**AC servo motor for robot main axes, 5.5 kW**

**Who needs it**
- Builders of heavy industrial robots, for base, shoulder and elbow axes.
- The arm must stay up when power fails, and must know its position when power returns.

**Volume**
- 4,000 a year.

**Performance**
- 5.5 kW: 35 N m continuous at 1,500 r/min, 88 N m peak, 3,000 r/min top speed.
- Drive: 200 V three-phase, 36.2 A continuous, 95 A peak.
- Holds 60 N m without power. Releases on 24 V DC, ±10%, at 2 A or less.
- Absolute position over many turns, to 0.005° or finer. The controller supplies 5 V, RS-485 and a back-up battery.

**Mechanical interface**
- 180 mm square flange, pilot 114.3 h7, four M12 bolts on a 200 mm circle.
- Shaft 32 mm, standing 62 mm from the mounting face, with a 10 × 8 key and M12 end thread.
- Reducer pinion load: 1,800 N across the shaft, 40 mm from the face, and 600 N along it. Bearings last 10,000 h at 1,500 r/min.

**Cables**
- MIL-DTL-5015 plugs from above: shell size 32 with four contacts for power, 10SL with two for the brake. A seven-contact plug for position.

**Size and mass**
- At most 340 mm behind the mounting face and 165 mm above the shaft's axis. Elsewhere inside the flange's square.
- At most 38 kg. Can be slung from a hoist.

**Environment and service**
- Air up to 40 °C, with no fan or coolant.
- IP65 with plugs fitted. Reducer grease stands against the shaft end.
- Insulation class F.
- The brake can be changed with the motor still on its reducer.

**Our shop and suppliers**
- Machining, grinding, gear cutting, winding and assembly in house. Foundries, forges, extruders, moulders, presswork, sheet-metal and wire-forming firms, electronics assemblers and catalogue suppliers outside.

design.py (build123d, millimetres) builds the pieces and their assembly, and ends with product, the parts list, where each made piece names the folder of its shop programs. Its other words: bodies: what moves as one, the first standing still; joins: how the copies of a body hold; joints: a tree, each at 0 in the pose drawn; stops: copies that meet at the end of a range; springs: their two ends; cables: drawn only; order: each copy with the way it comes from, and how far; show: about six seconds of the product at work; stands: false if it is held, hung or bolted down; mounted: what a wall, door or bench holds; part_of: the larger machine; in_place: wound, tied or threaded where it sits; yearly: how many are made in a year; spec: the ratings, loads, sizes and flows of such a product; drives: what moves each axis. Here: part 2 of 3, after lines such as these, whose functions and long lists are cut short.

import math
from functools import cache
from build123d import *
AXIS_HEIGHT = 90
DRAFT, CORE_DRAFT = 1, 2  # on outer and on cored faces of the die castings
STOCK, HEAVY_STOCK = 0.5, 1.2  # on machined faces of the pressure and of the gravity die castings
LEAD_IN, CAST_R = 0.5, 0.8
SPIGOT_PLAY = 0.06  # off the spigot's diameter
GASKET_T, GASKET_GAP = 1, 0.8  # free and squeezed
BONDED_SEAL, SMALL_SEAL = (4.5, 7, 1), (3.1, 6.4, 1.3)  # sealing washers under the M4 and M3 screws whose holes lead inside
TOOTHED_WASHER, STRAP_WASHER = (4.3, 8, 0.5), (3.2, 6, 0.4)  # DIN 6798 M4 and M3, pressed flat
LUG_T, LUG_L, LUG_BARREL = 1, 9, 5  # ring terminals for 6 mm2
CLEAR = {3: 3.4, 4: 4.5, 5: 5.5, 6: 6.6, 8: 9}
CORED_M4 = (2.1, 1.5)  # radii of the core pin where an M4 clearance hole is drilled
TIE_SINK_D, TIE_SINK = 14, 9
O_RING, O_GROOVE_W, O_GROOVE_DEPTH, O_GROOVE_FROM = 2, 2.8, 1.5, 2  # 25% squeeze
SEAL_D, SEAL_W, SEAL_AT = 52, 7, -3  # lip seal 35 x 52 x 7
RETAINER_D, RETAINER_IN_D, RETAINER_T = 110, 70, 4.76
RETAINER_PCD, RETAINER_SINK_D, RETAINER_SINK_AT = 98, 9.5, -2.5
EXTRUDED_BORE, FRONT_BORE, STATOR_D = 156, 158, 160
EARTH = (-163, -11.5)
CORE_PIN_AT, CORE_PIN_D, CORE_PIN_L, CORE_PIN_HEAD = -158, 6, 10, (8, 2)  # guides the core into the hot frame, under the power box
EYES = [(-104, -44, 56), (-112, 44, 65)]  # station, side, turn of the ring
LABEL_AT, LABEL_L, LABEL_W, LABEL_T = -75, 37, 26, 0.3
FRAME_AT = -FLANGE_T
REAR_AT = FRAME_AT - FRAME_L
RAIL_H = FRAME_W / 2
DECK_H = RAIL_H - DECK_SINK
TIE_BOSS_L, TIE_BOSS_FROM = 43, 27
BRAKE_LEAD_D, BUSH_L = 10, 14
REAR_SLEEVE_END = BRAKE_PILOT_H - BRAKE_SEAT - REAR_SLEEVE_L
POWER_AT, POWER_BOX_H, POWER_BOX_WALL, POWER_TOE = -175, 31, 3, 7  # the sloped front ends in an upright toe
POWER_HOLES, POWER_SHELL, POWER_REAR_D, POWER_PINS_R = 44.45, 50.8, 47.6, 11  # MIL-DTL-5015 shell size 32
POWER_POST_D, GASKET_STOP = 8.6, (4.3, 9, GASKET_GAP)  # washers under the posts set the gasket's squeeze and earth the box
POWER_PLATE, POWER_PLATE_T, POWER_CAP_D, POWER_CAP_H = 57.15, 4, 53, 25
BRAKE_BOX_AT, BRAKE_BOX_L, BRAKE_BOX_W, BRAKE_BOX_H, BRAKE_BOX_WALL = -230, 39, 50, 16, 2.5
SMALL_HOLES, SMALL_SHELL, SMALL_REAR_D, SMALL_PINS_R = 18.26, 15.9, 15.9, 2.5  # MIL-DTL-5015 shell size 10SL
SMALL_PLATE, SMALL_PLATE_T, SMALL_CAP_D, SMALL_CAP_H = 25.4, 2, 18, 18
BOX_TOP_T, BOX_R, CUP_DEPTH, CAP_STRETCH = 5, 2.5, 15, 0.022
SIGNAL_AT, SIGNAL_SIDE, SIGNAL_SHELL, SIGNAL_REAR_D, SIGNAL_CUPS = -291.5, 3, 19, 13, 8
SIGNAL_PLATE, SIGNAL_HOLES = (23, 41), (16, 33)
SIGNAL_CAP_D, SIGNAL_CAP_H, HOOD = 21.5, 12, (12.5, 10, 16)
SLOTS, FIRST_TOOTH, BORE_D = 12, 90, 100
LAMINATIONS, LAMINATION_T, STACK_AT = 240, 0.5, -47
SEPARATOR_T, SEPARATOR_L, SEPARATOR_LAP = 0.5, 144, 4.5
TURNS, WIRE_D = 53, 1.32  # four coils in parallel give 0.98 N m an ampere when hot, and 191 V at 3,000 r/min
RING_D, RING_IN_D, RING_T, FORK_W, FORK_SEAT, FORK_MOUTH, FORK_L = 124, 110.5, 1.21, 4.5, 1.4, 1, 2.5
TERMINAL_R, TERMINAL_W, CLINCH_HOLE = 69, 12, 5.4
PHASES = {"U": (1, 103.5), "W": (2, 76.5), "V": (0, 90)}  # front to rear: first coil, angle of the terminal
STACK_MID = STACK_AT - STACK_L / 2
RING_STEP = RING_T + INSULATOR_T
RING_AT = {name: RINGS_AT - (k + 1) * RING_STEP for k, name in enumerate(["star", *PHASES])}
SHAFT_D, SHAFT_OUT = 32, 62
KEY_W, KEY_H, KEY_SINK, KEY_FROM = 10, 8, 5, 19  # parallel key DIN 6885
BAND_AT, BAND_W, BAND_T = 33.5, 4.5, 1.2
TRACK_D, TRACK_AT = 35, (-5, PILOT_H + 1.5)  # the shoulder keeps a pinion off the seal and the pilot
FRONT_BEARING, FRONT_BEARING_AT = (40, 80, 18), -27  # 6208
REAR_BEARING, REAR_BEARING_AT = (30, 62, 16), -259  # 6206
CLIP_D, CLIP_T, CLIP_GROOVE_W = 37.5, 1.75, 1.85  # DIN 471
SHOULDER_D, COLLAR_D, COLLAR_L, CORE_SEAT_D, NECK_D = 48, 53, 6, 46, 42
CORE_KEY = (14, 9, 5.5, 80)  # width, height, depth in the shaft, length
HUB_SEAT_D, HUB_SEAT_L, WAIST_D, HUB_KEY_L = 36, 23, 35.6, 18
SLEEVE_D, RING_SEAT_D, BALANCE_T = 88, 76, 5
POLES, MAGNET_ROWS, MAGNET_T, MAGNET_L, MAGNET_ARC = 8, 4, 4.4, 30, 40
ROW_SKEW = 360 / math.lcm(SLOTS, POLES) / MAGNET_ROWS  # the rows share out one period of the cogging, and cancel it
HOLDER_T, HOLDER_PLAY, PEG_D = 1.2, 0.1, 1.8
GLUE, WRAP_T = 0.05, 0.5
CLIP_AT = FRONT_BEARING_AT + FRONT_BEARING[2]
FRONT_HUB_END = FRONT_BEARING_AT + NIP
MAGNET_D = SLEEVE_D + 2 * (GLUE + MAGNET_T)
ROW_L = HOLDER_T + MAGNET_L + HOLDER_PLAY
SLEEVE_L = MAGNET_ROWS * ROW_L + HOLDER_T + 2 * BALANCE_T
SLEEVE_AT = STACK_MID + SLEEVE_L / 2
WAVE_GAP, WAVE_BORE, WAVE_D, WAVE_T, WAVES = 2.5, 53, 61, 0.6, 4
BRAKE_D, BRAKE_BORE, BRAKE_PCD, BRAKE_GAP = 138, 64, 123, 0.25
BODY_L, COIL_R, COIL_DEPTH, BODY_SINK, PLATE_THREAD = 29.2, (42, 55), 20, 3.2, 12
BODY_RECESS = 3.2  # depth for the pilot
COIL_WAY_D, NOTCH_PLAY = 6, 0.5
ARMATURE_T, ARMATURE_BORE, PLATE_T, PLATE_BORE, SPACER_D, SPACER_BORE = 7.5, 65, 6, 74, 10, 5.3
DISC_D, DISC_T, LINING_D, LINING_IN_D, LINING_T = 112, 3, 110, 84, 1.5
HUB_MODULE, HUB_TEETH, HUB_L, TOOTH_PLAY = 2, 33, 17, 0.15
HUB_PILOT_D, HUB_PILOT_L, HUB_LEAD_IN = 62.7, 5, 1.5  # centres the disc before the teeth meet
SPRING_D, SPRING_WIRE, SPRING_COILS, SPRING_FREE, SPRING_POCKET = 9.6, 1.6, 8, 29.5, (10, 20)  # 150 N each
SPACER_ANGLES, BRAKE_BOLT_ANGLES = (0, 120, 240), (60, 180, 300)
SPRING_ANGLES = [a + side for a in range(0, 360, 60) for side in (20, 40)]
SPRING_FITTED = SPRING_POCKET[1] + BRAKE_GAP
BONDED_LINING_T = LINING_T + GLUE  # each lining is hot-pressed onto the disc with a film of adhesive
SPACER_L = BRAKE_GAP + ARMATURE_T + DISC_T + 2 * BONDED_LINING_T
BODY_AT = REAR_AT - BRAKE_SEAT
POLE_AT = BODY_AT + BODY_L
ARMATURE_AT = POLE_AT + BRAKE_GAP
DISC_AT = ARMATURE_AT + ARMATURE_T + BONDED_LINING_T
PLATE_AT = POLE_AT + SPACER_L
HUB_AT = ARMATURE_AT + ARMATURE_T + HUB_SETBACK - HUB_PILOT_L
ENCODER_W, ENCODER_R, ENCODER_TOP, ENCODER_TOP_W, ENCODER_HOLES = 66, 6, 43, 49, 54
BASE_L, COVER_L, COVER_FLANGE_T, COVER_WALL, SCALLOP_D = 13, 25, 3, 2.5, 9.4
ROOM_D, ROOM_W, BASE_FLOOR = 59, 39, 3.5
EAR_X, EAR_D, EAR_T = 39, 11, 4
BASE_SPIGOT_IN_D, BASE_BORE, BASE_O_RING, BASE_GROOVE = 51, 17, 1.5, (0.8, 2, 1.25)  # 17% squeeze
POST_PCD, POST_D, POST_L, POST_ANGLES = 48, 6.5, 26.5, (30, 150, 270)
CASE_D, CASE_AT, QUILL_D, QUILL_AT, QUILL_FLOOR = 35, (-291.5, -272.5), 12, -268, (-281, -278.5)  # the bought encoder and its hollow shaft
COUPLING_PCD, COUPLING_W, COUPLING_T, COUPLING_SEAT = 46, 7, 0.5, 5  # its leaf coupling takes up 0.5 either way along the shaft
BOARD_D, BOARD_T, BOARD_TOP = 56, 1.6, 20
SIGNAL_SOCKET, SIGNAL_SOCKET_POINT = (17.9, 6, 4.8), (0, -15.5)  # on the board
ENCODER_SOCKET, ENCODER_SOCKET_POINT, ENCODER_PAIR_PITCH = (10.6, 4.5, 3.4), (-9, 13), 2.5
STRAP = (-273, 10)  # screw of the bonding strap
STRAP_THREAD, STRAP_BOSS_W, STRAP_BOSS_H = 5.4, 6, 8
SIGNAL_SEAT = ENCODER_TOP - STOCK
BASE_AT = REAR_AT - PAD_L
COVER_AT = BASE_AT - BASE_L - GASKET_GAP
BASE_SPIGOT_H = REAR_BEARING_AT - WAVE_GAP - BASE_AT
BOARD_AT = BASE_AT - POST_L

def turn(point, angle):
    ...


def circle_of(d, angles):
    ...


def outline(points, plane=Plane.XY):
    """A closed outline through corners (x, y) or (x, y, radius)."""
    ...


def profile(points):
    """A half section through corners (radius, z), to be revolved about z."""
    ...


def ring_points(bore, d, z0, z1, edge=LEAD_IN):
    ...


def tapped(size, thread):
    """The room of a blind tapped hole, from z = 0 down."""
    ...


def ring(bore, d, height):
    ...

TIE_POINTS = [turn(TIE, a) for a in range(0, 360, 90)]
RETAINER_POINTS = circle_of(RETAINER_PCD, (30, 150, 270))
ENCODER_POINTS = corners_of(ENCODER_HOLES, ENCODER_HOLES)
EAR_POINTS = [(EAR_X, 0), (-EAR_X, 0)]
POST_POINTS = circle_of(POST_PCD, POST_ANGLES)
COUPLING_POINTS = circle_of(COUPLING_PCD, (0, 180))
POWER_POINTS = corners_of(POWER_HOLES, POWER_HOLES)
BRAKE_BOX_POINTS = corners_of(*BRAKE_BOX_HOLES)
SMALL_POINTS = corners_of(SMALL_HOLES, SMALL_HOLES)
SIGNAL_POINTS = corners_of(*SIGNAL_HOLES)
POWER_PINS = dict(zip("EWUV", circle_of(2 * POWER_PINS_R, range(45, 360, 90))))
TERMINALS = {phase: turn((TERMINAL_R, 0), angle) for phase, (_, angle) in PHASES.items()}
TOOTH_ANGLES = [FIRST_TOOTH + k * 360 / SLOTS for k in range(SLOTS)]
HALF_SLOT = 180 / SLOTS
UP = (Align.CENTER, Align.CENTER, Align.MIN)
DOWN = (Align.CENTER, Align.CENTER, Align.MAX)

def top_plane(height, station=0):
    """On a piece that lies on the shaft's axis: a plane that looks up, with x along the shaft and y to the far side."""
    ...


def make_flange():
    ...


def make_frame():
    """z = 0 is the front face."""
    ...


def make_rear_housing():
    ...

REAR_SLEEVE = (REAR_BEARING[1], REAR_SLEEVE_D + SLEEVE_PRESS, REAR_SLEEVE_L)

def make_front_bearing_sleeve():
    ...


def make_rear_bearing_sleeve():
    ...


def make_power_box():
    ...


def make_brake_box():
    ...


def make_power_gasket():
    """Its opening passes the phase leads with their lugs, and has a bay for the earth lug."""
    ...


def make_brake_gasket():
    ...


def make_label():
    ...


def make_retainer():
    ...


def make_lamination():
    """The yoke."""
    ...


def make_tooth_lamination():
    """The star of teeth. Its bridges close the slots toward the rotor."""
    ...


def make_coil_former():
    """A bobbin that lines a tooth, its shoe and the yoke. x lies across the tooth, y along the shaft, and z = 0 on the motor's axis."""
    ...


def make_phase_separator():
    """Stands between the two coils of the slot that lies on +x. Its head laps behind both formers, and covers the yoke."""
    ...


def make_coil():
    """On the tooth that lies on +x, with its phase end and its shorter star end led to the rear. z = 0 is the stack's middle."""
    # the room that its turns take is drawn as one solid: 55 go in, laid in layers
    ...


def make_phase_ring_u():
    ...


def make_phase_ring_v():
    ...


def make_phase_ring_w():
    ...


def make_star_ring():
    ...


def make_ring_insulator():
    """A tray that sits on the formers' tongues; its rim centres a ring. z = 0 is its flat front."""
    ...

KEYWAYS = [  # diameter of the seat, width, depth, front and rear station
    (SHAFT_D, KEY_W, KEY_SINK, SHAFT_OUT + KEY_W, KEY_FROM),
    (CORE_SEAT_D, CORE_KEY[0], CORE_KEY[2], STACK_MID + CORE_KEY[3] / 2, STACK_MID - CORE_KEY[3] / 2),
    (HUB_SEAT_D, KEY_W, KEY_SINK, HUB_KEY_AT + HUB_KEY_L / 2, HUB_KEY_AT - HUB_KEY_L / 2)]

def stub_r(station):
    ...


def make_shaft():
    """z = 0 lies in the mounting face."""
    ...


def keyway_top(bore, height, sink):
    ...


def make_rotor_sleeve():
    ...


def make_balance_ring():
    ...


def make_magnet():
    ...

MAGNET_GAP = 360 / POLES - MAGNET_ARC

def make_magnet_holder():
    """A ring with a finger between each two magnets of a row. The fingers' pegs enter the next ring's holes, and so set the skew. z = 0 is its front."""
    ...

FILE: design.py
def make_key(width, height, length, open_end=False):
    """Lies along x on z = 0, from x = 0."""
    with BuildPart() as part:
        with BuildSketch():
            with Locations((length / 2, 0)):
                SlotOverall(length, width)
            if open_end:
                with Locations((length, 0)):
                    Rectangle(width, width, align=(Align.MAX, Align.CENTER))
        extrude(amount=height)
        chamfer(part.faces().sort_by(Axis.Z)[-1].edges(), 0.4)
    return part.part


def make_rubber_band():
    """One turn round shaft and key, and one behind the key's end. z = 0 lies in the mounting face."""
    key_top, r = SHAFT_D / 2 + KEY_H - KEY_SINK, SHAFT_D / 2
    touch = math.degrees(math.atan2(key_top, KEY_W / 2) - math.acos(r / math.hypot(key_top, KEY_W / 2)))
    with BuildPart() as part:
        with BuildSketch(Plane.XY.offset(BAND_AT - BAND_W / 2)):
            for grow, mode in ((BAND_T, Mode.ADD), (0, Mode.SUBTRACT)):
                Circle(r + grow, mode=mode)
                Polygon(turn((r + grow, 0), touch), (KEY_W / 2 + grow / 2, key_top + grow), (-KEY_W / 2 - grow / 2, key_top + grow), turn((r + grow, 0), 180 - touch), align=None, mode=mode)
        extrude(amount=BAND_W)
        with BuildPart() as strand:
            add(ring(SHAFT_D, SHAFT_D + 2 * BAND_T - 0.2, BAND_AT))
            slant = [(r + 2, KEY_FROM - 3.5), (r - 1.5, KEY_FROM - 3), (r / 3, BAND_AT - 6), (-r - 2, BAND_AT - 4)]
            extrude(outline(slant + [(y, z + 3) for y, z in slant[::-1]], Plane.YZ), r + 3, both=True, mode=Mode.INTERSECT)
    return part.part


# ================================================================ brake
BODY_PILOT_R = (REAR_SLEEVE[1] + SPIGOT_PLAY) / 2
BODY_BACK = [(BODY_PILOT_R + LEAD_IN, 0), (BODY_PILOT_R, LEAD_IN), (BODY_PILOT_R, BODY_RECESS), (BRAKE_BORE / 2, BODY_RECESS)]


def make_brake_body():
    """z = 0 is its back."""
    with BuildPart() as part:
        revolve(profile([*BODY_BACK[::-1], (BRAKE_D / 2 - LEAD_IN, 0), (BRAKE_D / 2, LEAD_IN), (BRAKE_D / 2, BODY_L - LEAD_IN), (BRAKE_D / 2 - LEAD_IN, BODY_L),
                         (COIL_R[1], BODY_L), (COIL_R[1], BODY_L - COIL_DEPTH), (COIL_R[0], BODY_L - COIL_DEPTH), (COIL_R[0], BODY_L), (BRAKE_BORE / 2 + LEAD_IN, BODY_L), (BRAKE_BORE / 2, BODY_L - LEAD_IN)]), Axis.Z)
        with Locations(*[(*p, BODY_L) for p in circle_of(BRAKE_PCD, SPRING_ANGLES)]):
            Hole(SPRING_POCKET[0] / 2, SPRING_POCKET[1])
        with Locations(*[(*p, BODY_L) for p in circle_of(BRAKE_PCD, BRAKE_BOLT_ANGLES)]):
            CounterBoreHole(CLEAR[6] / 2, 11 / 2, BODY_SINK)
        with Locations(*[(*p, BODY_L) for p in circle_of(BRAKE_PCD, SPACER_ANGLES)]):
            add(tapped(5, PLATE_THREAD), mode=Mode.SUBTRACT)
        with Locations(top_plane(COIL_R[1] - 2, BRAKE_BOX_AT - BODY_AT)):
            Cylinder(COIL_WAY_D / 2, BRAKE_D / 2, align=UP, mode=Mode.SUBTRACT)
    return part.part


def make_armature():
    """Three notches ride on the spacers; three wider ones pass the mounting screws."""
    with BuildPart() as part:
        with BuildSketch():
            Circle(BRAKE_D / 2)
            Circle(ARMATURE_BORE / 2, mode=Mode.SUBTRACT)
            for angles, width in ((SPACER_ANGLES, SPACER_D + NOTCH_PLAY), (BRAKE_BOLT_ANGLES, 12)):
                with PolarLocations(BRAKE_PCD / 2 + 10, 3, angles[0]):
                    SlotCenterToCenter(20, width, mode=Mode.SUBTRACT)
        extrude(amount=ARMATURE_T)
    return part.part


def make_fixed_plate():
    with BuildPart() as part:
        with BuildSketch():
            Circle(BRAKE_D / 2)
            Circle(PLATE_BORE / 2, mode=Mode.SUBTRACT)
            with PolarLocations(BRAKE_PCD / 2 + 10, 3, BRAKE_BOLT_ANGLES[0]):
                SlotCenterToCenter(20, 12, mode=Mode.SUBTRACT)
        extrude(amount=PLATE_T)
        with Locations(*[(*p, PLATE_T) for p in circle_of(BRAKE_PCD, SPACER_ANGLES)]):
            CounterSinkHole(CLEAR[5] / 2, 11.2 / 2, counter_sink_angle=90)
    return part.part


def make_brake_spacer():
    with BuildPart() as part:
        revolve(profile(ring_points(SPACER_BORE, SPACER_D, 0, SPACER_L, 0.3)), Axis.Z)
    return part.part


def toothed(root, tip, play):
    """Involute teeth of 20 degrees, each flank one arc, thickened by play a side."""
    pitch_r = HUB_MODULE * HUB_TEETH / 2
    base = pitch_r * math.cos(math.radians(20))
    involute = lambda a: math.tan(a) - a
    half = lambda r: math.degrees(math.pi / 2 / HUB_TEETH + involute(math.radians(20)) - involute(math.acos(min(base / r, 1))) + play / r)
    start = max(root, base)
    with BuildSketch() as sketch:
        with BuildLine():
            for k in range(HUB_TEETH):
                at = lambda r, side, tooth=k: turn((r, 0), tooth * 360 / HUB_TEETH + side * half(r))
                for side in (-1, 1):
                    ThreePointArc(at(start, side), at((start + tip) / 2, side), at(tip, side))
                    if root < start:
                        Line(at(root, side), at(start, side))
                Line(at(tip, -1), at(tip, 1))
                Line(at(root, 1), at(root, -1, k + 1))
        make_face()
    return sketch.sketch


HUB_TIP_R = HUB_MODULE * (HUB_TEETH + 2) / 2 + 0.01
HUB_POINTS = [(HUB_PILOT_D / 2 - HUB_LEAD_IN, 0), (HUB_PILOT_D / 2, HUB_LEAD_IN), (HUB_PILOT_D / 2, HUB_PILOT_L - 1), (HUB_TIP_R, HUB_PILOT_L), (HUB_TIP_R, HUB_L - LEAD_IN), (HUB_TIP_R - LEAD_IN, HUB_L)]
HUB_BORE = [(HUB_SEAT_D / 2 + LEAD_IN, HUB_L), (HUB_SEAT_D / 2, HUB_L - LEAD_IN), (HUB_SEAT_D / 2, LEAD_IN), (HUB_SEAT_D / 2 + LEAD_IN, 0)]


def make_brake_hub():
    """z = 0 is the nose of its pilot."""
    pitch_r = HUB_MODULE * HUB_TEETH / 2
    with BuildPart() as part:
        extrude(toothed(pitch_r - 1.25 * HUB_MODULE, pitch_r + HUB_MODULE, 0), HUB_L, dir=(0, 0, 1))
        revolve(profile(HUB_POINTS + HUB_BORE), Axis.Z, mode=Mode.INTERSECT)
        Box(keyway_top(HUB_SEAT_D, KEY_H, KEY_SINK), KEY_W, HUB_L, align=(Align.MIN, Align.CENTER, Align.MIN), mode=Mode.SUBTRACT)
    return part.part


def make_brake_disc():
    pitch_r = HUB_MODULE * HUB_TEETH / 2
    with BuildPart() as part:
        with BuildSketch():
            Circle(DISC_D / 2)
            add(toothed(pitch_r - 0.75 * HUB_MODULE, pitch_r + 1.15 * HUB_MODULE, TOOTH_PLAY), mode=Mode.SUBTRACT)
        extrude(amount=DISC_T)
    return part.part


def make_brake_spring():
    return ring(SPRING_D - 2 * SPRING_WIRE, SPRING_D, SPRING_FITTED)


# ================================================================ encoder
def encoder_shape(z, top=ENCODER_TOP + 0.3):
    with BuildSketch(Plane.XY.offset(z)) as sketch:
        RectangleRounded(ENCODER_W, ENCODER_W, ENCODER_R)
        with Locations((0, top)):
            RectangleRounded(ENCODER_TOP_W, 20, 2, align=(Align.CENTER, Align.MAX))
    return sketch.sketch


def encoder_room(z):
    with BuildSketch(Plane.XY.offset(z)) as sketch:
        RectangleRounded(ROOM_D, ROOM_W, 2)
        with Locations((0, -ROOM_D / 2)):
            RectangleRounded(ROOM_W, ROOM_D / 2 + ENCODER_TOP - BOX_TOP_T, 2, align=(Align.CENTER, Align.MIN))
        Circle(ROOM_D / 2)
    return sketch.sketch


@cache
def base_casting():
    """z = 0 lies on the rear housing."""
    rim, spigot_r, top = -BASE_L - STOCK, REAR_BEARING[1] / 2 + STOCK, BASE_SPIGOT_H + STOCK
    with BuildPart() as part:
        extrude(encoder_shape(STOCK), rim - STOCK, taper=1.5)
        with BuildSketch(Plane.XY.offset(STOCK)):
            SlotCenterToCenter(2 * EAR_X, EAR_D)
        extrude(amount=-EAR_T - STOCK, taper=3)
        extrude(encoder_room(rim), -BASE_FLOOR - rim, taper=3, mode=Mode.SUBTRACT)
        # spigot in the rear bearing's bore, which presses on the wave spring
        revolve(profile([(spigot_r + 0.3, STOCK), (spigot_r, top), (BASE_SPIGOT_IN_D / 2 + 0.4, top), (BASE_SPIGOT_IN_D / 2, STOCK)]), Axis.Z)
        # posts for the board, each tied to the wall
        with Locations(*[(*p, -BASE_FLOOR) for p in POST_POINTS]):
            Cone(POST_D / 2, POST_D / 2 + 0.8, POST_L + STOCK - BASE_FLOOR, align=DOWN)
        with BuildSketch(Plane.XY.offset(-BASE_FLOOR)):
            with PolarLocations(POST_PCD / 2 + 3.5, 3, POST_ANGLES[0]):
                Rectangle(6, POST_D - 1)
        extrude(amount=BASE_FLOOR - BASE_L + 1, taper=3)
        with BuildSketch(Plane.XY.offset(-BASE_FLOOR)):  # keeps the strap's thread blind
            with Locations((STRAP[1], SIGNAL_SEAT - STRAP_BOSS_H)):
                RectangleRounded(STRAP_BOSS_W, STRAP_BOSS_H - 2, 2, align=(Align.CENTER, Align.MIN))
        extrude(amount=BASE_FLOOR - BASE_L + 1, taper=CORE_DRAFT)
        with Locations(*[(*p, -BASE_FLOOR) for p in COUPLING_POINTS]):  # seats of the encoder's coupling
            Cone(COUPLING_W / 2, COUPLING_W / 2 + 0.3, COUPLING_SEAT + STOCK - BASE_FLOOR, align=DOWN)
        with Locations(*[(*p, rim) for p in ENCODER_POINTS]):
            Cone(*CORED_M4, STOCK - rim, align=UP, mode=Mode.SUBTRACT)
        with Locations((0, 0, STOCK)):
            Cone(BASE_BORE / 2 - 0.8, BASE_BORE / 2 - 0.4, BASE_FLOOR + STOCK, align=DOWN, mode=Mode.SUBTRACT)
    return part.part


POST_THREAD = 7.5


def make_encoder_base():
    r, tip = (REAR_BEARING[1] - SPIGOT_PLAY) / 2, BASE_SPIGOT_H
    start, width, depth = BASE_GROOVE
    root = REAR_BEARING[1] / 2 - depth
    with BuildPart() as part:
        add(base_casting())
        revolve(profile([(60, 0), (r, 0), (r, start), (root, start), (root, start + width), (r, start + width), (r, tip - LEAD_IN), (r - LEAD_IN, tip), (20, tip), (20, 10), (60, 10)]),
                Axis.Z, mode=Mode.SUBTRACT)
        # the rim and the posts are faced
        with BuildSketch(Plane.XY.offset(-BASE_L)):
            Rectangle(100, 100)
            Circle(ROOM_D / 2 - 0.6, mode=Mode.SUBTRACT)
        extrude(amount=-10, mode=Mode.SUBTRACT)
        with Locations((0, 0, -POST_L)):
            Box(100, 100, 5, align=DOWN, mode=Mode.SUBTRACT)
        Hole(BASE_BORE / 2)
        with Locations(*ENCODER_POINTS, *EAR_POINTS):
            Hole(CLEAR[4] / 2)
        with Locations(*[Location((*p, -POST_L), (180, 0, 0)) for p in POST_POINTS]):
            add(tapped(3, POST_THREAD), mode=Mode.SUBTRACT)
        with Locations(*[(*p, -COUPLING_SEAT) for p in COUPLING_POINTS]):
            Cylinder(COUPLING_W / 2 + 0.5, 2 * STOCK, align=DOWN, mode=Mode.SUBTRACT)
            Hole(3 / 2)
        # seat and thread for the bonding strap
        with Locations(top_plane(SIGNAL_SEAT, STRAP[0] - BASE_AT).location * Pos(0, STRAP[1])):
            Box(2 * BASE_L, 2 * ENCODER_W, 3, align=UP, mode=Mode.SUBTRACT)
            add(tapped(3, STRAP_THREAD), mode=Mode.SUBTRACT)
    return part.part


@cache
def cover_casting():
    """z = 0 is its rim."""
    with BuildPart() as part:
        extrude(encoder_shape(STOCK), -COVER_L - STOCK, taper=DRAFT)
        # scallops for the four screws
        with BuildSketch(Plane.XY.offset(-COVER_L)):
            for x, y in ENCODER_POINTS:
                SlotCenterPoint((x * 1.2, y), (x, y), SCALLOP_D + 0.8)
                if y < 0:
                    SlotCenterPoint((x, y * 1.2), (x, y), SCALLOP_D + 0.8)
                inner = abs(x) if y < 0 else ENCODER_TOP_W / 2 - 1
                with Locations((math.copysign(inner + 10, x), math.copysign(abs(y) + 10, y))):
                    Rectangle(20, 20)
        extrude(amount=COVER_L - COVER_FLANGE_T, taper=DRAFT, mode=Mode.SUBTRACT)
        with BuildPart(mode=Mode.SUBTRACT) as room:
            extrude(encoder_room(STOCK), COVER_WALL - COVER_L - STOCK, taper=CORE_DRAFT)
            fillet(room.faces().sort_by(Axis.Z)[0].edges(), CAST_R)
    return part.part


def make_encoder_cover():
    with BuildPart() as part:
        add(cover_casting())
        Box(100, 100, 5, align=UP, mode=Mode.SUBTRACT)
        with Locations(*ENCODER_POINTS):
            Hole(CLEAR[4] / 2)
        with Locations(top_plane(SIGNAL_SEAT, SIGNAL_AT - COVER_AT)):
            Box(2 * COVER_L, ENCODER_W, 3, align=UP, mode=Mode.SUBTRACT)
            with Locations((0, SIGNAL_SIDE)):
                Cylinder(SIGNAL_REAR_D / 2 + 0.25, BOX_TOP_T + 3, align=DOWN, mode=Mode.SUBTRACT)
            with Locations(*SIGNAL_POINTS):
                Cylinder(3 / 2, BOX_TOP_T + 3, align=DOWN, mode=Mode.SUBTRACT)
    return part.part


def make_encoder_gasket():
    with BuildPart() as part:
        with BuildSketch():
            add(encoder_shape(0, SIGNAL_SEAT))
            add(encoder_room(0), mode=Mode.SUBTRACT)
            with Locations(*ENCODER_POINTS):
                Circle(CLEAR[4] / 2, mode=Mode.SUBTRACT)
        extrude(amount=GASKET_T)
    return part.part


def make_encoder_board():
    """Its underside faces the encoder, whose cable comes over the flat at its top."""
    with BuildPart() as part:
        with BuildSketch():
            Circle(BOARD_D / 2)
            with Locations((0, BOARD_TOP)):
                Rectangle(BOARD_D, BOARD_D, align=(Align.CENTER, Align.MIN), mode=Mode.SUBTRACT)
        extrude(amount=BOARD_T)
        with Locations(*POST_POINTS):
            Hole(3.2 / 2)
    return part.part


# ================================================================ bought parts
def make_cap_screw(d, length):
    """ISO 4762."""
    head, key = {4: (7, 3), 5: (8.5, 4), 6: (10, 5), 8: (13, 6)}[d]
    with BuildPart() as part:
        revolve(profile([(0, -length), (d * 0.4, -length), (d / 2, d * 0.1 - length), (d / 2, 0), (head / 2, 0), (head / 2, d * 0.9), (head / 2 - d * 0.1, d), (0, d)]), Axis.Z)
        with BuildSketch(Plane.XY.offset(d)):
            RegularPolygon(key / 2, 6, major_radius=False)
        extrude(amount=-d * 0.55, mode=Mode.SUBTRACT)
    return part.part


def make_pan_screw(d, length):
    """ISO 7045."""
    head, high = {3: (5.6, 2.4), 4: (8, 3.1)}[d]
    with BuildPart() as part:
        revolve(profile([(0, -length), (d * 0.4, -length), (d / 2, d * 0.1 - length), (d / 2, 0), (head / 2, 0), (head / 2, high, high * 0.6), (0, high)]), Axis.Z)
        with Locations((0, 0, high)):
            for angle in (0, 90):
                Box(d, d / 4, high * 0.6, rotation=(0, 0, angle), align=DOWN, mode=Mode.SUBTRACT)
    return part.part


def make_button_screw(length):
    """ISO 7380 M4."""
    with BuildPart() as part:
        revolve(profile([(0, -length), (1.6, -length), (2, 0.4 - length), (2, 0), (3.8, 0), (3.8, 0.4), (2.9, 1.6, 3), (1.6, 2.2), (0, 2.2)]), Axis.Z)
        with BuildSketch(Plane.XY.offset(2.2)):
            RegularPolygon(1.25, 6, major_radius=False)
        extrude(amount=-1.4, mode=Mode.SUBTRACT)
    return part.part


def make_sunk_screw(length):
    """ISO 10642 M5."""
    with BuildPart() as part:
        revolve(profile([(0, -length), (2, -length), (2.5, 0.5 - length), (2.5, -3.1), (5.6, 0), (0, 0)]), Axis.Z)
        with BuildSketch():
            RegularPolygon(1.5, 6, major_radius=False)
        extrude(amount=-2.3, mode=Mode.SUBTRACT)
    return part.part


def make_core_pin():
    """z = 0 is the underside of its head."""
    r, (head, high) = CORE_PIN_D / 2, CORE_PIN_HEAD
    with BuildPart() as part:
        revolve(profile([(0, -CORE_PIN_L), (r - LEAD_IN, -CORE_PIN_L), (r, LEAD_IN - CORE_PIN_L), (r, 0), (head / 2, 0), (head / 2, high, LEAD_IN), (0, high)]), Axis.Z)
    return part.part


def make_clinch_nut():
    """M4; z = 0 lies on the sheet."""
    with BuildPart() as part:
        revolve(profile([(2, -0.9), (CLINCH_HOLE / 2, -0.9), (CLINCH_HOLE / 2, 0), (7.9 / 2, 0), (7.9 / 2, 2), (2, 2)]), Axis.Z)
    return part.part


def make_eyebolt():
    """JIS B 1168 M8."""
    with BuildPart() as part:
        revolve(profile([(0, -13), (3.4, -13), (4, -12.4), (4, 0), (8, 0), (8, 2.5), (4.5, 6), (0, 6)]), Axis.Z)
        with Locations((0, 0, 17.5)):
            Torus(13.15, 3.15, rotation=(90, 0, 0))
    return part.part


def ball_track(bore, d, width, play=0):
    """The section of a ball, on the bearing's pitch circle."""
    with BuildSketch(Plane.XZ) as sketch:
        with Locations(((bore + d) / 4, width / 2)):
            Circle((d - bore) * 0.15 + play)
    return sketch.sketch


def make_inner_ring(bore, d, width):
    land = bore / 2 + (d - bore) * 0.14
    with BuildPart() as part:
        revolve(profile(ring_points(bore, 2 * land, 0, width, 0.8)) - ball_track(bore, d, width, 0.04), Axis.Z)
    return part.part


def make_outer_ring(bore, d, width):
    # the balls, their cage and both seals are drawn as one with it
    land, rim = bore / 2 + (d - bore) * 0.14, d / 2 - (d - bore) * 0.13
    half = [(land + 0.02, 0.8), (rim, 0.8), (rim, 0), (d / 2 - 0.8, 0), (d / 2, 0.8)]
    with BuildPart() as part:
        revolve(profile(half + [(r, width - z) for r, z in half[::-1]]) + ball_track(bore, d, width), Axis.Z)
    return part.part


def make_lip_seal():
    lip, r = TRACK_D / 2 - 0.2, SEAL_D / 2 + 0.1
    with BuildPart() as part:
        revolve(profile([(r, 0), (r, SEAL_W), (r - 1.8, SEAL_W), (r - 1.8, 1.8), (lip + 3, 1.8), (lip + 3, SEAL_W - 1), (lip + 1, SEAL_W - 1), (lip, SEAL_W - 2.2), (lip + 1.4, 1.5), (lip + 1.4, 0)]), Axis.Z)
    return part.part


def make_o_ring(bore, cord):
    with BuildPart() as part:
        Torus((bore + cord) / 2, cord / 2)
    return part.part


def make_circlip():
    with BuildPart() as part:
        with BuildSketch():
            with Locations((0, -1)):
                Circle(CLIP_D / 2 + 3.4)
            with Locations(*circle_of(CLIP_D + 6, (78, 102))):
                Circle(3)
                Circle(1.25, mode=Mode.SUBTRACT)
            Circle(CLIP_D / 2, mode=Mode.SUBTRACT)
            Rectangle(3, CLIP_D, align=(Align.CENTER, Align.MIN), mode=Mode.SUBTRACT)
        extrude(amount=CLIP_T)
    return part.part


def make_wave_spring():
    """Drawn 0.1 into each face that it presses on."""
    rise = (WAVE_GAP + 0.2 - WAVE_T) / 2
    with BuildLine() as rims:
        for d in (WAVE_BORE, WAVE_D):
            Spline(*[(*turn((d / 2, 0), a), rise - 0.1 + rise * math.cos(math.radians(WAVES * a))) for a in range(0, 360, 9)], periodic=True)
    with BuildPart() as part:
        add(Solid.extrude(Face.make_surface_from_curves(*rims.edges()), (0, 0, WAVE_T)))
    return part.part


def receptacle_plate(size, holes, screw, thickness, rear=None, side=0):
    """The flange of a receptacle, or its gasket."""
    with BuildPart() as part:
        with BuildSketch():
            RectangleRounded(*size, 3)
            with Locations(*holes):
                Circle(CLEAR[screw] / 2, mode=Mode.SUBTRACT)
            if rear:
                with Locations((0, side)):
                    Circle(rear / 2 + 0.25, mode=Mode.SUBTRACT)
        extrude(amount=thickness)
    return part.part


def make_receptacle(plate, thickness, shell, height, rear, cups, pins, pin_d, side=0):
    """z = 0 is the flange's underside; the solder cups end at z = -cups."""
    with BuildPart() as part:
        add(plate)
        with Locations((0, side, 0)):
            Cylinder(shell / 2, thickness + height, align=UP)
            Cylinder(rear / 2, cups * 0.65, align=DOWN)
            with Locations((0, 0, thickness + 1)):
                Cylinder(shell * 0.43, height, align=UP, mode=Mode.SUBTRACT)
            with Locations(*[(*p, -cups) for p in pins]):
                Cylinder(pin_d / 2, cups + thickness + height - 3, align=UP)
    return part.part


def make_dust_cap(d, height, shell):
    bore = shell * (1 - CAP_STRETCH) / 2
    with BuildPart() as part:
        revolve(profile([(bore, 0), (d / 2, 0), (d / 2, height, min(d / 4, 4)), (2.5, height), (1.5, height + 1), (0, height + 1), (0, height - 2), (bore, height - 2, 1)]), Axis.Z)
    return part.part


def make_lead_bush():
    """z = 0 is the underside of its collar."""
    r, bore = BRAKE_LEAD_D / 2 + 0.15, BRAKE_LEAD_D / 2 - 1.3
    with BuildPart() as part:
        revolve(profile([(bore, 1.5), (r + 1.5, 1.5), (r + 1.5, 0), (r, 0), (r, 1 - BUSH_L), (r - 0.6, -BUSH_L), (bore, -BUSH_L)]), Axis.Z)
    return part.part


def make_signal_cap():
    """A round cap, with a hood over the receptacle's latch."""
    length, width, height = HOOD
    with BuildPart() as part:
        with BuildSketch():
            with Locations((1, -SIGNAL_CAP_D / 2 - 0.5)):
                RectangleRounded(length, width, 2)
        extrude(amount=height, taper=3)
        fillet(part.faces().sort_by(Axis.Z)[-1].edges(), 1)
        Cylinder(SIGNAL_SHELL / 2 + 0.5, SIGNAL_CAP_H - 2, align=UP, mode=Mode.SUBTRACT)
        add(make_dust_cap(SIGNAL_CAP_D, SIGNAL_CAP_H, SIGNAL_SHELL))
    return part.part


def make_lug(screw, barrel):
    """A ring terminal; its barrel points along -x."""
    with BuildPart() as part:
        with BuildSketch():
            Circle(screw)
            Rectangle(screw + 2, barrel * 0.8, align=(Align.MAX, Align.CENTER))
            Circle(screw * 0.54, mode=Mode.SUBTRACT)
        extrude(amount=LUG_T)
        with Locations((-screw - 1, 0, barrel / 2)):
            Cylinder(barrel / 2, 4, rotation=(0, -90, 0), align=UP)
    return part.part


def make_encoder_case():
    """The encoder's fixed part, with the leaf coupling that keeps it from turning. z = 0 lies in the mounting face."""
    seat = BASE_AT - COUPLING_SEAT
    with BuildPart() as part:
        with BuildSketch(Plane.XY.offset(seat)):
            Circle(CASE_D / 2 - 3)
            SlotCenterToCenter(COUPLING_PCD, COUPLING_W)
            with Locations(*COUPLING_POINTS):
                Circle(3.2 / 2, mode=Mode.SUBTRACT)
        extrude(amount=-COUPLING_T)
        revolve(profile([(0, seat), (QUILL_D - 2, seat), (QUILL_D - 2, CASE_AT[1]), (CASE_D / 2, CASE_AT[1]), (CASE_D / 2, CASE_AT[0], 1), (0, CASE_AT[0])]), Axis.Z)
        with Locations((0, 0, seat)):
            Hole(QUILL_D / 2 + 0.03)
    return part.part


def make_encoder_shaft():
    """The encoder's turning part, which a screw draws onto the stub's taper. z = 0 lies in the mounting face."""
    r, hole, (rear, front) = QUILL_D / 2, CLEAR[4] / 2, QUILL_FLOOR
    with BuildPart() as part:
        revolve(profile([(r, QUILL_AT), (stub_r(QUILL_AT), QUILL_AT), (stub_r(front), front), (hole, front), (hole, rear), (4.2, rear), (4.2, CASE_AT[0]), (r, CASE_AT[0])]), Axis.Z)
    return part.part


def make_socket(length, depth, height):
    """Lies on the board, its mouth toward +y."""
    with BuildPart() as part:
        Box(length, depth, height, align=UP)
        with Locations((0, 1, 0.7)):
            Box(length - 1.6, depth, height - 1.4, align=UP, mode=Mode.SUBTRACT)
        with Locations((0, 1, height)):
            Box(3, depth, 0.7, align=DOWN, mode=Mode.SUBTRACT)
    return part.part


def make_plug(length, depth, height):
    with BuildPart() as part:
        with Locations((0, 1, 0.7)):
            Box(length - 1.6, depth, height - 1.4, align=UP)
        with Locations((0, 1, height)):
            Box(2.8, depth, 0.7, align=DOWN)
    return part.part


# ================================================================ places
def on_axis(station, angle=0, point=(0, 0), flip=False):
    """On the shaft's axis, or beside it; flipped, the piece's z points to the rear."""
    return Pos(station, 0, AXIS_HEIGHT) * Plane.YZ.location * Pos(*point) * Rot(0, 180 * flip, 0) * Rot(0, 0, angle)


def on_top(station, height, point=(0, 0), angle=0):
    return Location((station + point[0], point[1], AXIS_HEIGHT + height), (0, 0, angle))


def spot(station, point=(0, 0)):
    return [station, point[0], AXIS_HEIGHT + point[1]]


SQUEEZE = (GASKET_T - GASKET_GAP) / 2
POWER_SEAT = DECK_H + GASKET_GAP + POWER_BOX_H + GASKET_GAP
BRAKE_BOX_TOP = DECK_H + GASKET_GAP + BRAKE_BOX_H
SMALL_SEAT = BRAKE_BOX_TOP + GASKET_GAP
SIGNAL_PLATE_H = SIGNAL_SEAT + GASKET_GAP
BRAKE_PINS = circle_of(2 * SMALL_PINS_R, (90, 270))
FRONT_O_AT, REAR_O_AT = FRAME_AT - O_GROOVE_FROM - O_GROOVE_W / 2, REAR_AT + O_GROOVE_FROM + O_GROOVE_W / 2
EARTH_SEAT, STRAP_SEAT = DECK_H + TOOTHED_WASHER[2], SIGNAL_SEAT + STRAP_WASHER[2]
ROW_PLACES = [(SLEEVE_AT - BALANCE_T - row * ROW_L, row * ROW_SKEW) for row in range(MAGNET_ROWS)]
MAGNET_PLACES = [(at - HOLDER_T - MAGNET_L, angle + MAGNET_GAP / 2 + pole * 360 / POLES) for at, angle in ROW_PLACES for pole in range(POLES)]
BOARD_FACE = on_axis(BOARD_AT - BOARD_T, flip=True)

if __name__ == "__main__":
    lamination, tooth_lamination, insulator = make_lamination(), make_tooth_lamination(), make_ring_insulator()
    former, separator, coil, holder = make_coil_former(), make_phase_separator(), make_coil(), make_magnet_holder()
    clinch_nut, lug, toothed_washer, terminal_screw = make_clinch_nut(), make_lug(4, LUG_BARREL), ring(*TOOTHED_WASHER), make_pan_screw(4, 5)
    magnet, balance_ring, spring, spacer, lining = make_magnet(), make_balance_ring(), make_brake_spring(), make_brake_spacer(), ring(LINING_IN_D, LINING_D, LINING_T)
    flange_screw, tie_bolt, retainer_screw, brake_screw = make_cap_screw(8, 25), make_cap_screw(8, 60), make_cap_screw(4, 30), make_cap_screw(6, 35)
    cover_screw, base_screw, plate_screw = make_cap_screw(4, 25), make_cap_screw(4, 12), make_sunk_screw(30)
    power_screw, box_screw, small_screw, short_screw = make_pan_screw(4, 45), make_pan_screw(4, 25), make_pan_screw(3, 8), make_pan_screw(3, 6)
    eyebolt, spring_washer = make_eyebolt(), ring(8.1, 12.7, 2)
    bonded_seal, small_seal, gasket_stop = ring(*BONDED_SEAL), ring(*SMALL_SEAL), ring(*GASKET_STOP)

    power_plate, small_plate = ((POWER_PLATE, POWER_PLATE), POWER_POINTS, 4), ((SMALL_PLATE, SMALL_PLATE), SMALL_POINTS, 3)
    signal_plate = (SIGNAL_PLATE, SIGNAL_POINTS, 3)
    power_receptacle = make_receptacle(receptacle_plate(*power_plate, POWER_PLATE_T), POWER_PLATE_T, POWER_SHELL, POWER_CAP_H - 3.5, POWER_REAR_D, CUP_DEPTH, POWER_PINS.values(), 5.7)
    brake_receptacle = make_receptacle(receptacle_plate(*small_plate, SMALL_PLATE_T), SMALL_PLATE_T, SMALL_SHELL, SMALL_CAP_H - 3.5, SMALL_REAR_D, CUP_DEPTH, BRAKE_PINS, 1.6)
    signal_receptacle = make_receptacle(receptacle_plate(*signal_plate, SMALL_PLATE_T), SMALL_PLATE_T, SIGNAL_SHELL, SIGNAL_CAP_H - 3.5, SIGNAL_REAR_D, SIGNAL_CUPS,
                                        [(0, 0), *circle_of(6, range(0, 360, 60))], 1, SIGNAL_SIDE)
    assembly = Compound(children=[
        on_axis(FRAME_AT) * make_frame(),  # Frame-1
        on_axis(0) * make_flange(),  # Flange-1
        on_axis(REAR_AT) * make_rear_housing(),  # Rear housing-1
        on_axis(FRONT_HUB_END) * make_front_bearing_sleeve(),  # Front bearing sleeve-1
        on_axis(REAR_AT + REAR_SLEEVE_END) * make_rear_bearing_sleeve(),  # Rear bearing sleeve-1
        on_axis(FRONT_O_AT) * make_o_ring(FRONT_BORE - 2 * O_GROOVE_DEPTH, O_RING),  # Front O-ring-1
        on_axis(REAR_O_AT) * make_o_ring(STATOR_D - 2 * O_GROOVE_DEPTH, O_RING),  # Rear O-ring-1
        *[on_axis(-TIE_SINK, point=p) * flange_screw for p in TIE_POINTS],  # Flange screw
        *[on_axis(REAR_AT - TIE_BOSS_L, point=p, flip=True) * spring_washer for p in TIE_POINTS],  # Spring washer
        *[on_axis(REAR_AT - TIE_BOSS_L - 2, point=p, flip=True) * tie_bolt for p in TIE_POINTS],  # Tie bolt
        *[on_top(x, RAIL_H, (0, y), angle) * eyebolt for x, y, angle in EYES],  # Eyebolt
        on_top(LABEL_AT, DECK_H) * make_label(),  # Rating label-1
        *[on_axis(STACK_AT - (k + 1) * LAMINATION_T) * lamination for k in range(LAMINATIONS)],  # Lamination
        *[on_axis(STACK_AT - (k + 1) * LAMINATION_T) * tooth_lamination for k in range(LAMINATIONS)],  # Tooth lamination
        on_top(CORE_PIN_AT, DECK_H) * make_core_pin(),  # Core pin-1
        *[on_axis(STACK_MID, a) * Plane.YZ.location * former for a in TOOTH_ANGLES],  # Coil former
        *[on_axis(STACK_MID - SEPARATOR_L / 2, a + HALF_SLOT) * separator for a in TOOTH_ANGLES],  # Phase separator
        *[on_axis(STACK_MID, a) * coil for a in TOOTH_ANGLES],  # Coil
        *[on_axis(at + RING_STEP) * insulator for at in RING_AT.values()],  # Ring insulator
        on_axis(RING_AT["U"]) * make_phase_ring_u(),  # Phase ring U-1
        on_axis(RING_AT["V"]) * make_phase_ring_v(),  # Phase ring V-1
        on_axis(RING_AT["W"]) * make_phase_ring_w(),  # Phase ring W-1
        on_axis(RING_AT["star"]) * make_star_ring(),  # Star ring-1
        *[on_axis(RING_AT[phase] + RING_T, point=p) * clinch_nut for phase, p in TERMINALS.items()],  # Terminal nut
        *[on_axis(RING_AT[phase], -90, p, flip=True) * lug for phase, p in TERMINALS.items()],  # Phase lug
        *[on_axis(RING_AT[phase] - LUG_T, point=p, flip=True) * toothed_washer for phase, p in TERMINALS.items()],  # Terminal washer
        *[on_axis(RING_AT[phase] - LUG_T - TOOTHED_WASHER[2], point=p, flip=True) * terminal_screw for phase, p in TERMINALS.items()],  # Terminal screw
        on_axis(0) * make_shaft(),  # Shaft-1
        on_top(KEY_FROM, SHAFT_D / 2 - KEY_SINK) * make_key(KEY_W, KEY_H, SHAFT_OUT - KEY_FROM - 1, True),  # Output key-1
        on_axis(0) * make_rubber_band(),  # Rubber band-1
        on_top(KEYWAYS[1][4], CORE_SEAT_D / 2 - CORE_KEY[2]) * make_key(*CORE_KEY[:2], CORE_KEY[3]),  # Sleeve key-1
        on_top(KEYWAYS[2][4], HUB_SEAT_D / 2 - KEY_SINK) * make_key(KEY_W, KEY_H, HUB_KEY_L),  # Hub key-1
        on_axis(SLEEVE_AT - SLEEVE_L, 90) * make_rotor_sleeve(),  # Rotor sleeve-1
        *[on_axis(at) * balance_ring for at in (SLEEVE_AT - BALANCE_T, SLEEVE_AT - SLEEVE_L)],  # Balance ring
        *[on_axis(at, angle) * holder for at, angle in ROW_PLACES],  # Magnet holder
        *[on_axis(at, angle) * magnet for at, angle in MAGNET_PLACES],  # Magnet
        on_axis(SLEEVE_AT - SLEEVE_L + 1) * ring(MAGNET_D + GLUE, MAGNET_D + GLUE + 2 * WRAP_T, SLEEVE_L - 2),  # Retaining band-1
        on_axis(FRONT_BEARING_AT) * make_inner_ring(*FRONT_BEARING),  # Front bearing inner-1
        on_axis(FRONT_BEARING_AT) * make_outer_ring(*FRONT_BEARING),  # Front bearing outer-1
        on_axis(CLIP_AT) * make_circlip(),  # Circlip-1
        on_axis(FRONT_BEARING_AT - RETAINER_T) * make_retainer(),  # Bearing retainer-1
        *[on_axis(RETAINER_SINK_AT, point=p) * bonded_seal for p in RETAINER_POINTS],  # Retainer screw seal
        *[on_axis(RETAINER_SINK_AT + BONDED_SEAL[2], point=p) * retainer_screw for p in RETAINER_POINTS],  # Retainer screw
        on_axis(SEAL_AT) * make_lip_seal(),  # Lip seal-1
        on_axis(REAR_BEARING_AT) * make_inner_ring(*REAR_BEARING),  # Rear bearing inner-1
        on_axis(REAR_BEARING_AT) * make_outer_ring(*REAR_BEARING),  # Rear bearing outer-1
        on_axis(REAR_BEARING_AT - WAVE_GAP) * make_wave_spring(),  # Wave spring-1
        on_axis(BODY_AT) * make_brake_body(),  # Brake body-1
        on_axis(POLE_AT - COIL_DEPTH) * ring(2 * COIL_R[0] + 0.4, 2 * COIL_R[1] - 0.4, COIL_DEPTH - 0.8),  # Brake coil-1
        on_top(BRAKE_BOX_AT, COIL_R[1]) * ring(COIL_WAY_D - 1.5, COIL_WAY_D + 0.2, BRAKE_D / 2 - COIL_R[1] + 1),  # Lead sleeve-1
        *[on_axis(POLE_AT - SPRING_POCKET[1], point=p) * spring for p in circle_of(BRAKE_PCD, SPRING_ANGLES)],  # Brake spring
        *[on_axis(POLE_AT, point=p) * spacer for p in circle_of(BRAKE_PCD, SPACER_ANGLES)],  # Brake spacer
        on_axis(ARMATURE_AT) * make_armature(),  # Armature-1
        on_axis(DISC_AT, 90) * make_brake_disc(),  # Brake disc-1
        *[on_axis(at) * lining for at in (DISC_AT - BONDED_LINING_T, DISC_AT + DISC_T + GLUE)],  # Brake lining
        on_axis(PLATE_AT) * make_fixed_plate(),  # Fixed plate-1
        *[on_axis(PLATE_AT + PLATE_T, point=p) * plate_screw for p in circle_of(BRAKE_PCD, SPACER_ANGLES)],  # Plate screw
        *[on_axis(POLE_AT - BODY_SINK, point=p) * brake_screw for p in circle_of(BRAKE_PCD, BRAKE_BOLT_ANGLES)],  # Brake screw
        on_axis(HUB_AT, 90) * make_brake_hub(),  # Brake hub-1
        on_axis(BASE_AT) * make_encoder_base(),  # Encoder base-1
        on_axis(BASE_AT + BASE_GROOVE[0] + BASE_GROOVE[1] / 2) * make_o_ring(REAR_BEARING[1] - 2 * BASE_GROOVE[2], BASE_O_RING),  # Encoder O-ring-1
        *[on_axis(BASE_AT - EAR_T, point=p, flip=True) * base_screw for p in EAR_POINTS],  # Base screw
        on_axis(0) * make_encoder_case(),  # Encoder case-1
        on_axis(0) * make_encoder_shaft(),  # Encoder shaft-1
        on_axis(QUILL_FLOOR[0], flip=True) * make_button_screw(10),  # Hub screw-1
        *[on_axis(BASE_AT - COUPLING_SEAT - COUPLING_T, point=p, flip=True) * short_screw for p in COUPLING_POINTS],  # Coupling screw
        on_axis(BOARD_AT, flip=True) * make_encoder_board(),  # Encoder board-1
        *[on_axis(BOARD_AT - BOARD_T, point=p, flip=True) * small_screw for p in POST_POINTS],  # Board screw
        BOARD_FACE * Pos(*SIGNAL_SOCKET_POINT) * make_socket(*SIGNAL_SOCKET),  # Signal socket-1
        BOARD_FACE * Pos(*SIGNAL_SOCKET_POINT) * make_plug(*SIGNAL_SOCKET),  # Signal plug-1
        BOARD_FACE * Pos(*ENCODER_SOCKET_POINT) * make_socket(*ENCODER_SOCKET),  # Encoder socket-1
        BOARD_FACE * Pos(*ENCODER_SOCKET_POINT) * make_plug(*ENCODER_SOCKET),  # Encoder plug-1
        on_axis(COVER_AT - SQUEEZE) * make_encoder_gasket(),  # Encoder gasket-1
        on_axis(COVER_AT) * make_encoder_cover(),  # Encoder cover-1
        *[on_axis(COVER_AT - COVER_FLANGE_T, point=p, flip=True) * cover_screw for p in ENCODER_POINTS],  # Cover screw
        on_top(SIGNAL_AT, SIGNAL_SEAT - SQUEEZE) * receptacle_plate(*signal_plate, GASKET_T, SIGNAL_REAR_D, SIGNAL_SIDE),  # Signal receptacle gasket-1
        on_top(SIGNAL_AT, SIGNAL_PLATE_H) * signal_receptacle,  # Signal receptacle-1
        *[on_top(SIGNAL_AT, SIGNAL_PLATE_H + SMALL_PLATE_T, p) * small_seal for p in SIGNAL_POINTS],  # Signal receptacle screw seal
        *[on_top(SIGNAL_AT, SIGNAL_PLATE_H + SMALL_PLATE_T + SMALL_SEAL[2], p) * small_screw for p in SIGNAL_POINTS],  # Signal receptacle screw
        on_top(SIGNAL_AT, SIGNAL_PLATE_H + SMALL_PLATE_T, (0, SIGNAL_SIDE)) * make_signal_cap(),  # Signal cap-1
        on_top(STRAP[0], SIGNAL_SEAT, (0, STRAP[1])) * ring(*STRAP_WASHER),  # Strap washer-1
        on_top(STRAP[0], STRAP_SEAT, (0, STRAP[1]), 90) * make_lug(3, 2.4),  # Strap lug-1
        on_top(STRAP[0], STRAP_SEAT + LUG_T, (0, STRAP[1])) * short_screw,  # Strap screw-1
        on_top(EARTH[0], DECK_H, (0, EARTH[1])) * toothed_washer,  # Earth washer-1
        on_top(EARTH[0], EARTH_SEAT, (0, EARTH[1]), 180) * lug,  # Earth lug-1
        on_top(EARTH[0], EARTH_SEAT + LUG_T, (0, EARTH[1])) * make_pan_screw(4, 8),  # Earth screw-1
        on_top(POWER_AT, DECK_H - SQUEEZE) * make_power_gasket(),  # Power box gasket-1
        *[on_top(POWER_AT, DECK_H, p) * gasket_stop for p in POWER_POINTS],  # Gasket stop
        on_top(POWER_AT, DECK_H + GASKET_GAP) * make_power_box(),  # Power box-1
        on_top(POWER_AT, POWER_SEAT - GASKET_GAP - SQUEEZE) * receptacle_plate(*power_plate, GASKET_T, POWER_REAR_D),  # Power receptacle gasket-1
        on_top(POWER_AT, POWER_SEAT) * power_receptacle,  # Power receptacle-1
        *[on_top(POWER_AT, POWER_SEAT + POWER_PLATE_T, p) * bonded_seal for p in POWER_POINTS],  # Power screw seal
        *[on_top(POWER_AT, POWER_SEAT + POWER_PLATE_T + BONDED_SEAL[2], p) * power_screw for p in POWER_POINTS],  # Power screw
        on_top(POWER_AT, POWER_SEAT + POWER_PLATE_T) * make_dust_cap(POWER_CAP_D, POWER_CAP_H, POWER_SHELL),  # Power cap-1
        on_top(BRAKE_BOX_AT, DECK_H) * make_lead_bush(),  # Lead bush-1
        on_top(BRAKE_BOX_AT, DECK_H - SQUEEZE) * make_brake_gasket(),  # Brake box gasket-1
        on_top(BRAKE_BOX_AT, DECK_H + GASKET_GAP) * make_brake_box(),  # Brake box-1
        *[on_top(BRAKE_BOX_AT, BRAKE_BOX_TOP, p) * box_screw for p in BRAKE_BOX_POINTS],  # Box screw
        on_top(BRAKE_BOX_AT, BRAKE_BOX_TOP - SQUEEZE) * receptacle_plate(*small_plate, GASKET_T, SMALL_REAR_D),  # Brake receptacle gasket-1
        on_top(BRAKE_BOX_AT, SMALL_SEAT) * brake_receptacle,  # Brake receptacle-1
        *[on_top(BRAKE_BOX_AT, SMALL_SEAT + SMALL_PLATE_T, p) * small_seal for p in SMALL_POINTS],  # Brake receptacle screw seal
        *[on_top(BRAKE_BOX_AT, SMALL_SEAT + SMALL_PLATE_T + SMALL_SEAL[2], p) * small_screw for p in SMALL_POINTS],  # Brake receptacle screw
        on_top(BRAKE_BOX_AT, SMALL_SEAT + SMALL_PLATE_T) * make_dust_cap(SMALL_CAP_D, SMALL_CAP_H, SMALL_SHELL),  # Brake cap-1
    ])


# ================================================================ product
def copies(name, count, first=1):
    return [f"{name}-{k}" for k in range(first, first + count)]


def made(name, material, finish, **more):
    return {name: {"folder": name.lower().replace(" ", "_"), "material": material, "finish": finish, **more}}


def bought(name, what, finish=None, material=None, grams=None, **more):
    given = {"bought": what, "finish": finish, "material": material, "grams": grams, **more}
    return {name: {key: value for key, value in given.items() if value is not None}}


def put(what, way, travel):
    return {"put": what if isinstance(what, list) else [what], "from": way, "travel": travel}


def outward(angle):
    return [0, *turn((1, 0), angle)]


def pin_end(name):
    x, y = POWER_PINS[name]
    return spot(POWER_AT + x, (y, POWER_SEAT - CUP_DEPTH)), TOP


def phase_way(phase):
    """From its lug through the frame's window to its pin."""
    y, z = TERMINALS[phase]
    return (spot(RING_AT[phase] - LUG_BARREL / 2, (y, z + LUG_L)), TOP), pin_end(phase)


def earth_way():
    """From its lug round the front of the power box to its pin: the loop lets the receptacle lift clear of the earth screw."""
    x, y, z, bend = EARTH[0] + LUG_L, EARTH[1], EARTH_SEAT + LUG_BARREL / 2, 13
    return (spot(x, (y, z)), FRONT), (spot(x + bend, (y + bend, z + 0.5)), (0, 1, 0)), (spot(x - 2, (y + 2 * bend - 0.2, z + 1.5)), (-1, -0.2, 0.1)), pin_end("E")


def plug_end(size, point):
    """Where a cable leaves a plug on the board."""
    _, depth, height = size
    return spot(BOARD_AT - BOARD_T - height / 2, (-point[0], point[1] + depth / 2 + 1))


def encoder_way(side):
    """One twisted pair, from the encoder's case over the board's flat to its plug."""
    x, height = ENCODER_SOCKET_POINT
    y = -x - side
    start, end = spot(CASE_AT[0] + 6, (y, math.sqrt(CASE_D**2 / 4 - y**2))), plug_end(ENCODER_SOCKET, (-y, height))
    bend = (start[0] - end[0]) / 2
    return (start, TOP), (spot(start[0], (y, BOARD_TOP)), TOP), (spot(start[0] - bend, (y, BOARD_TOP + bend)), REAR), (spot(end[0], (y, BOARD_TOP)), DOWNWARD), (end, DOWNWARD)


def lead(d, finish, *through):
    return {"d": d, "finish": finish, "through": [["housing", list(point), list(way)] for point, way in through]}


FRONT, REAR, TOP, DOWNWARD = [1, 0, 0], [-1, 0, 0], [0, 0, 1], [0, 0, -1]
PAINT, PPS = "#141516 paint", "#b9a682 plastic"
STACK, TEETH = copies("Lamination", LAMINATIONS), copies("Tooth lamination", LAMINATIONS)
COILS, FORMERS, SEPARATORS = copies("Coil", SLOTS), copies("Coil former", SLOTS), copies("Phase separator", SLOTS)
MAGNETS, HOLDERS, SPRINGS = copies("Magnet", POLES * MAGNET_ROWS), copies("Magnet holder", MAGNET_ROWS), copies("Brake spring", len(SPRING_ANGLES))
PHASE_RINGS, TERMINAL_NUTS = [f"Phase ring {phase}-1" for phase in PHASES], copies("Terminal nut", len(PHASES))
ENCODER = "absolute multi-turn encoder 17 bit, 35 mm, with its own bearings, taper shaft, stator coupling and battery-backed turn counter, RS-485, 5 V 0.1 A, rated to 115 C"
SPRING_POINTS = circle_of(BRAKE_PCD, SPRING_ANGLES)
LOCKED = [  # screws that have no lock washer, their number, and the piece that has their thread
    ("Flange screw", 4, "Frame-1"), ("Power screw", 4, "Frame-1"), ("Retainer screw", 3, "Bearing retainer-1"),
    ("Plate screw", 3, "Brake body-1"), ("Brake screw", 3, "Rear housing-1"), ("Base screw", 2, "Rear housing-1"), ("Cover screw", 4, "Rear housing-1"),
    ("Box screw", 4, "Rear housing-1"), ("Hub screw", 1, "Shaft-1"), ("Coupling screw", 2, "Encoder base-1"), ("Board screw", 3, "Encoder base-1"),
    ("Signal receptacle screw", 4, "Encoder cover-1"), ("Brake receptacle screw", 4, "Brake box-1")]
SIGNAL_LOOP = [  # slack that lets the cover come off
    (-298.5, (11.5, 1), (-0.1, 1, 0)), (-299.5, (22.5, -10), DOWNWARD), (-300, (5, -22.5), (0, -1, 0)), (-300, (-19, -1), TOP), (-298, (-8, 19), (0.3, 0.8, 0.6))]

product = {
    "name": "AC servo motor 5.5 kW with holding brake and absolute encoder",
    "yearly": 4000,
    "pieces": {
        **made("Frame", "aluminium 6063-T6", PAINT),
        **made("Flange", "aluminium A356", PAINT),
        **made("Rear housing", "aluminium A356", PAINT),
        **made("Power box", "aluminium A380", PAINT),
        **made("Brake box", "aluminium A380", PAINT),
        **made("Encoder base", "aluminium A380", PAINT),
        **made("Encoder cover", "aluminium A380", PAINT),
        **made("Power box gasket", "rubber NBR", "black rubber"),
        **made("Brake box gasket", "rubber NBR", "black rubber"),
        **made("Encoder gasket", "rubber NBR", "black rubber"),
        **made("Rating label", "PET", "white plastic"),
        **made("Lamination", "electrical steel M400-50A", "steel"),
        **made("Tooth lamination", "electrical steel M400-50A", "steel"),
        **made("Coil former", "PPS-GF40", PPS),
        **made("Phase separator", "PPSU", "white plastic"),
        **made("Ring insulator", "PPS-GF40", PPS),
        **made("Phase ring U", "copper", "copper"),
        **made("Phase ring V", "copper", "copper"),
        **made("Phase ring W", "copper", "copper"),
        **made("Star ring", "copper", "copper"),
        **made("Shaft", "steel C45", "steel"),
        **made("Rotor sleeve", "structural steel S355", "steel"),
        **made("Balance ring", "stainless steel 303", "stainless steel"),
        **made("Magnet holder", "PPS-GF40", PPS),
        **made("Front bearing sleeve", "structural steel S355", "steel"),
        **made("Rear bearing sleeve", "structural steel S355", "steel"),
        **made("Bearing retainer", "mild steel S235", "zinc steel"),
        **made("Brake body", "mild steel S235", "zinc steel"),
        **made("Armature", "mild steel S235", "steel"),
        **made("Fixed plate", "mild steel S235", "steel"),
        **made("Brake disc", "structural steel S355", "steel"),
        **made("Brake spacer", "steel C45", "steel"),
        **made("Brake hub", "alloy steel 42CrMo4", "steel"),
        **made("Brake spring", "spring steel", "steel"),
        **made("Encoder board", "FR4", "green"),
        # only the wire is bought; the maker winds it on the former
        **bought("Coil", f"stator winding of enamelled copper wire {WIRE_D} mm, class F, {TURNS} turns, 9 A", "copper", "copper", 200),
        **bought("Magnet", "NdFeB arc magnet N38UH, 4.4 x 30, nickel plated, north and south poles by turns", "nickel", "NdFeB", 32),
        # limp only while it is wound, and rigid once cured
        **bought("Retaining band", "aramid roving, wound wet with epoxy to 0.5 thick", "#c9a23c plastic", "aramid", 27, flexible=True),
        **bought("Front bearing inner", "ball bearing 6208-2RS C3 40 x 80 x 18", "steel", "bearing steel 100Cr6", 110),
        **bought("Front bearing outer", "ball bearing 6208-2RS C3 40 x 80 x 18", "steel", "bearing steel 100Cr6", 260),
        **bought("Rear bearing inner", "ball bearing 6206-2RS C3 30 x 62 x 16", "steel", "bearing steel 100Cr6", 60),
        **bought("Rear bearing outer", "ball bearing 6206-2RS C3 30 x 62 x 16", "steel", "bearing steel 100Cr6", 140),
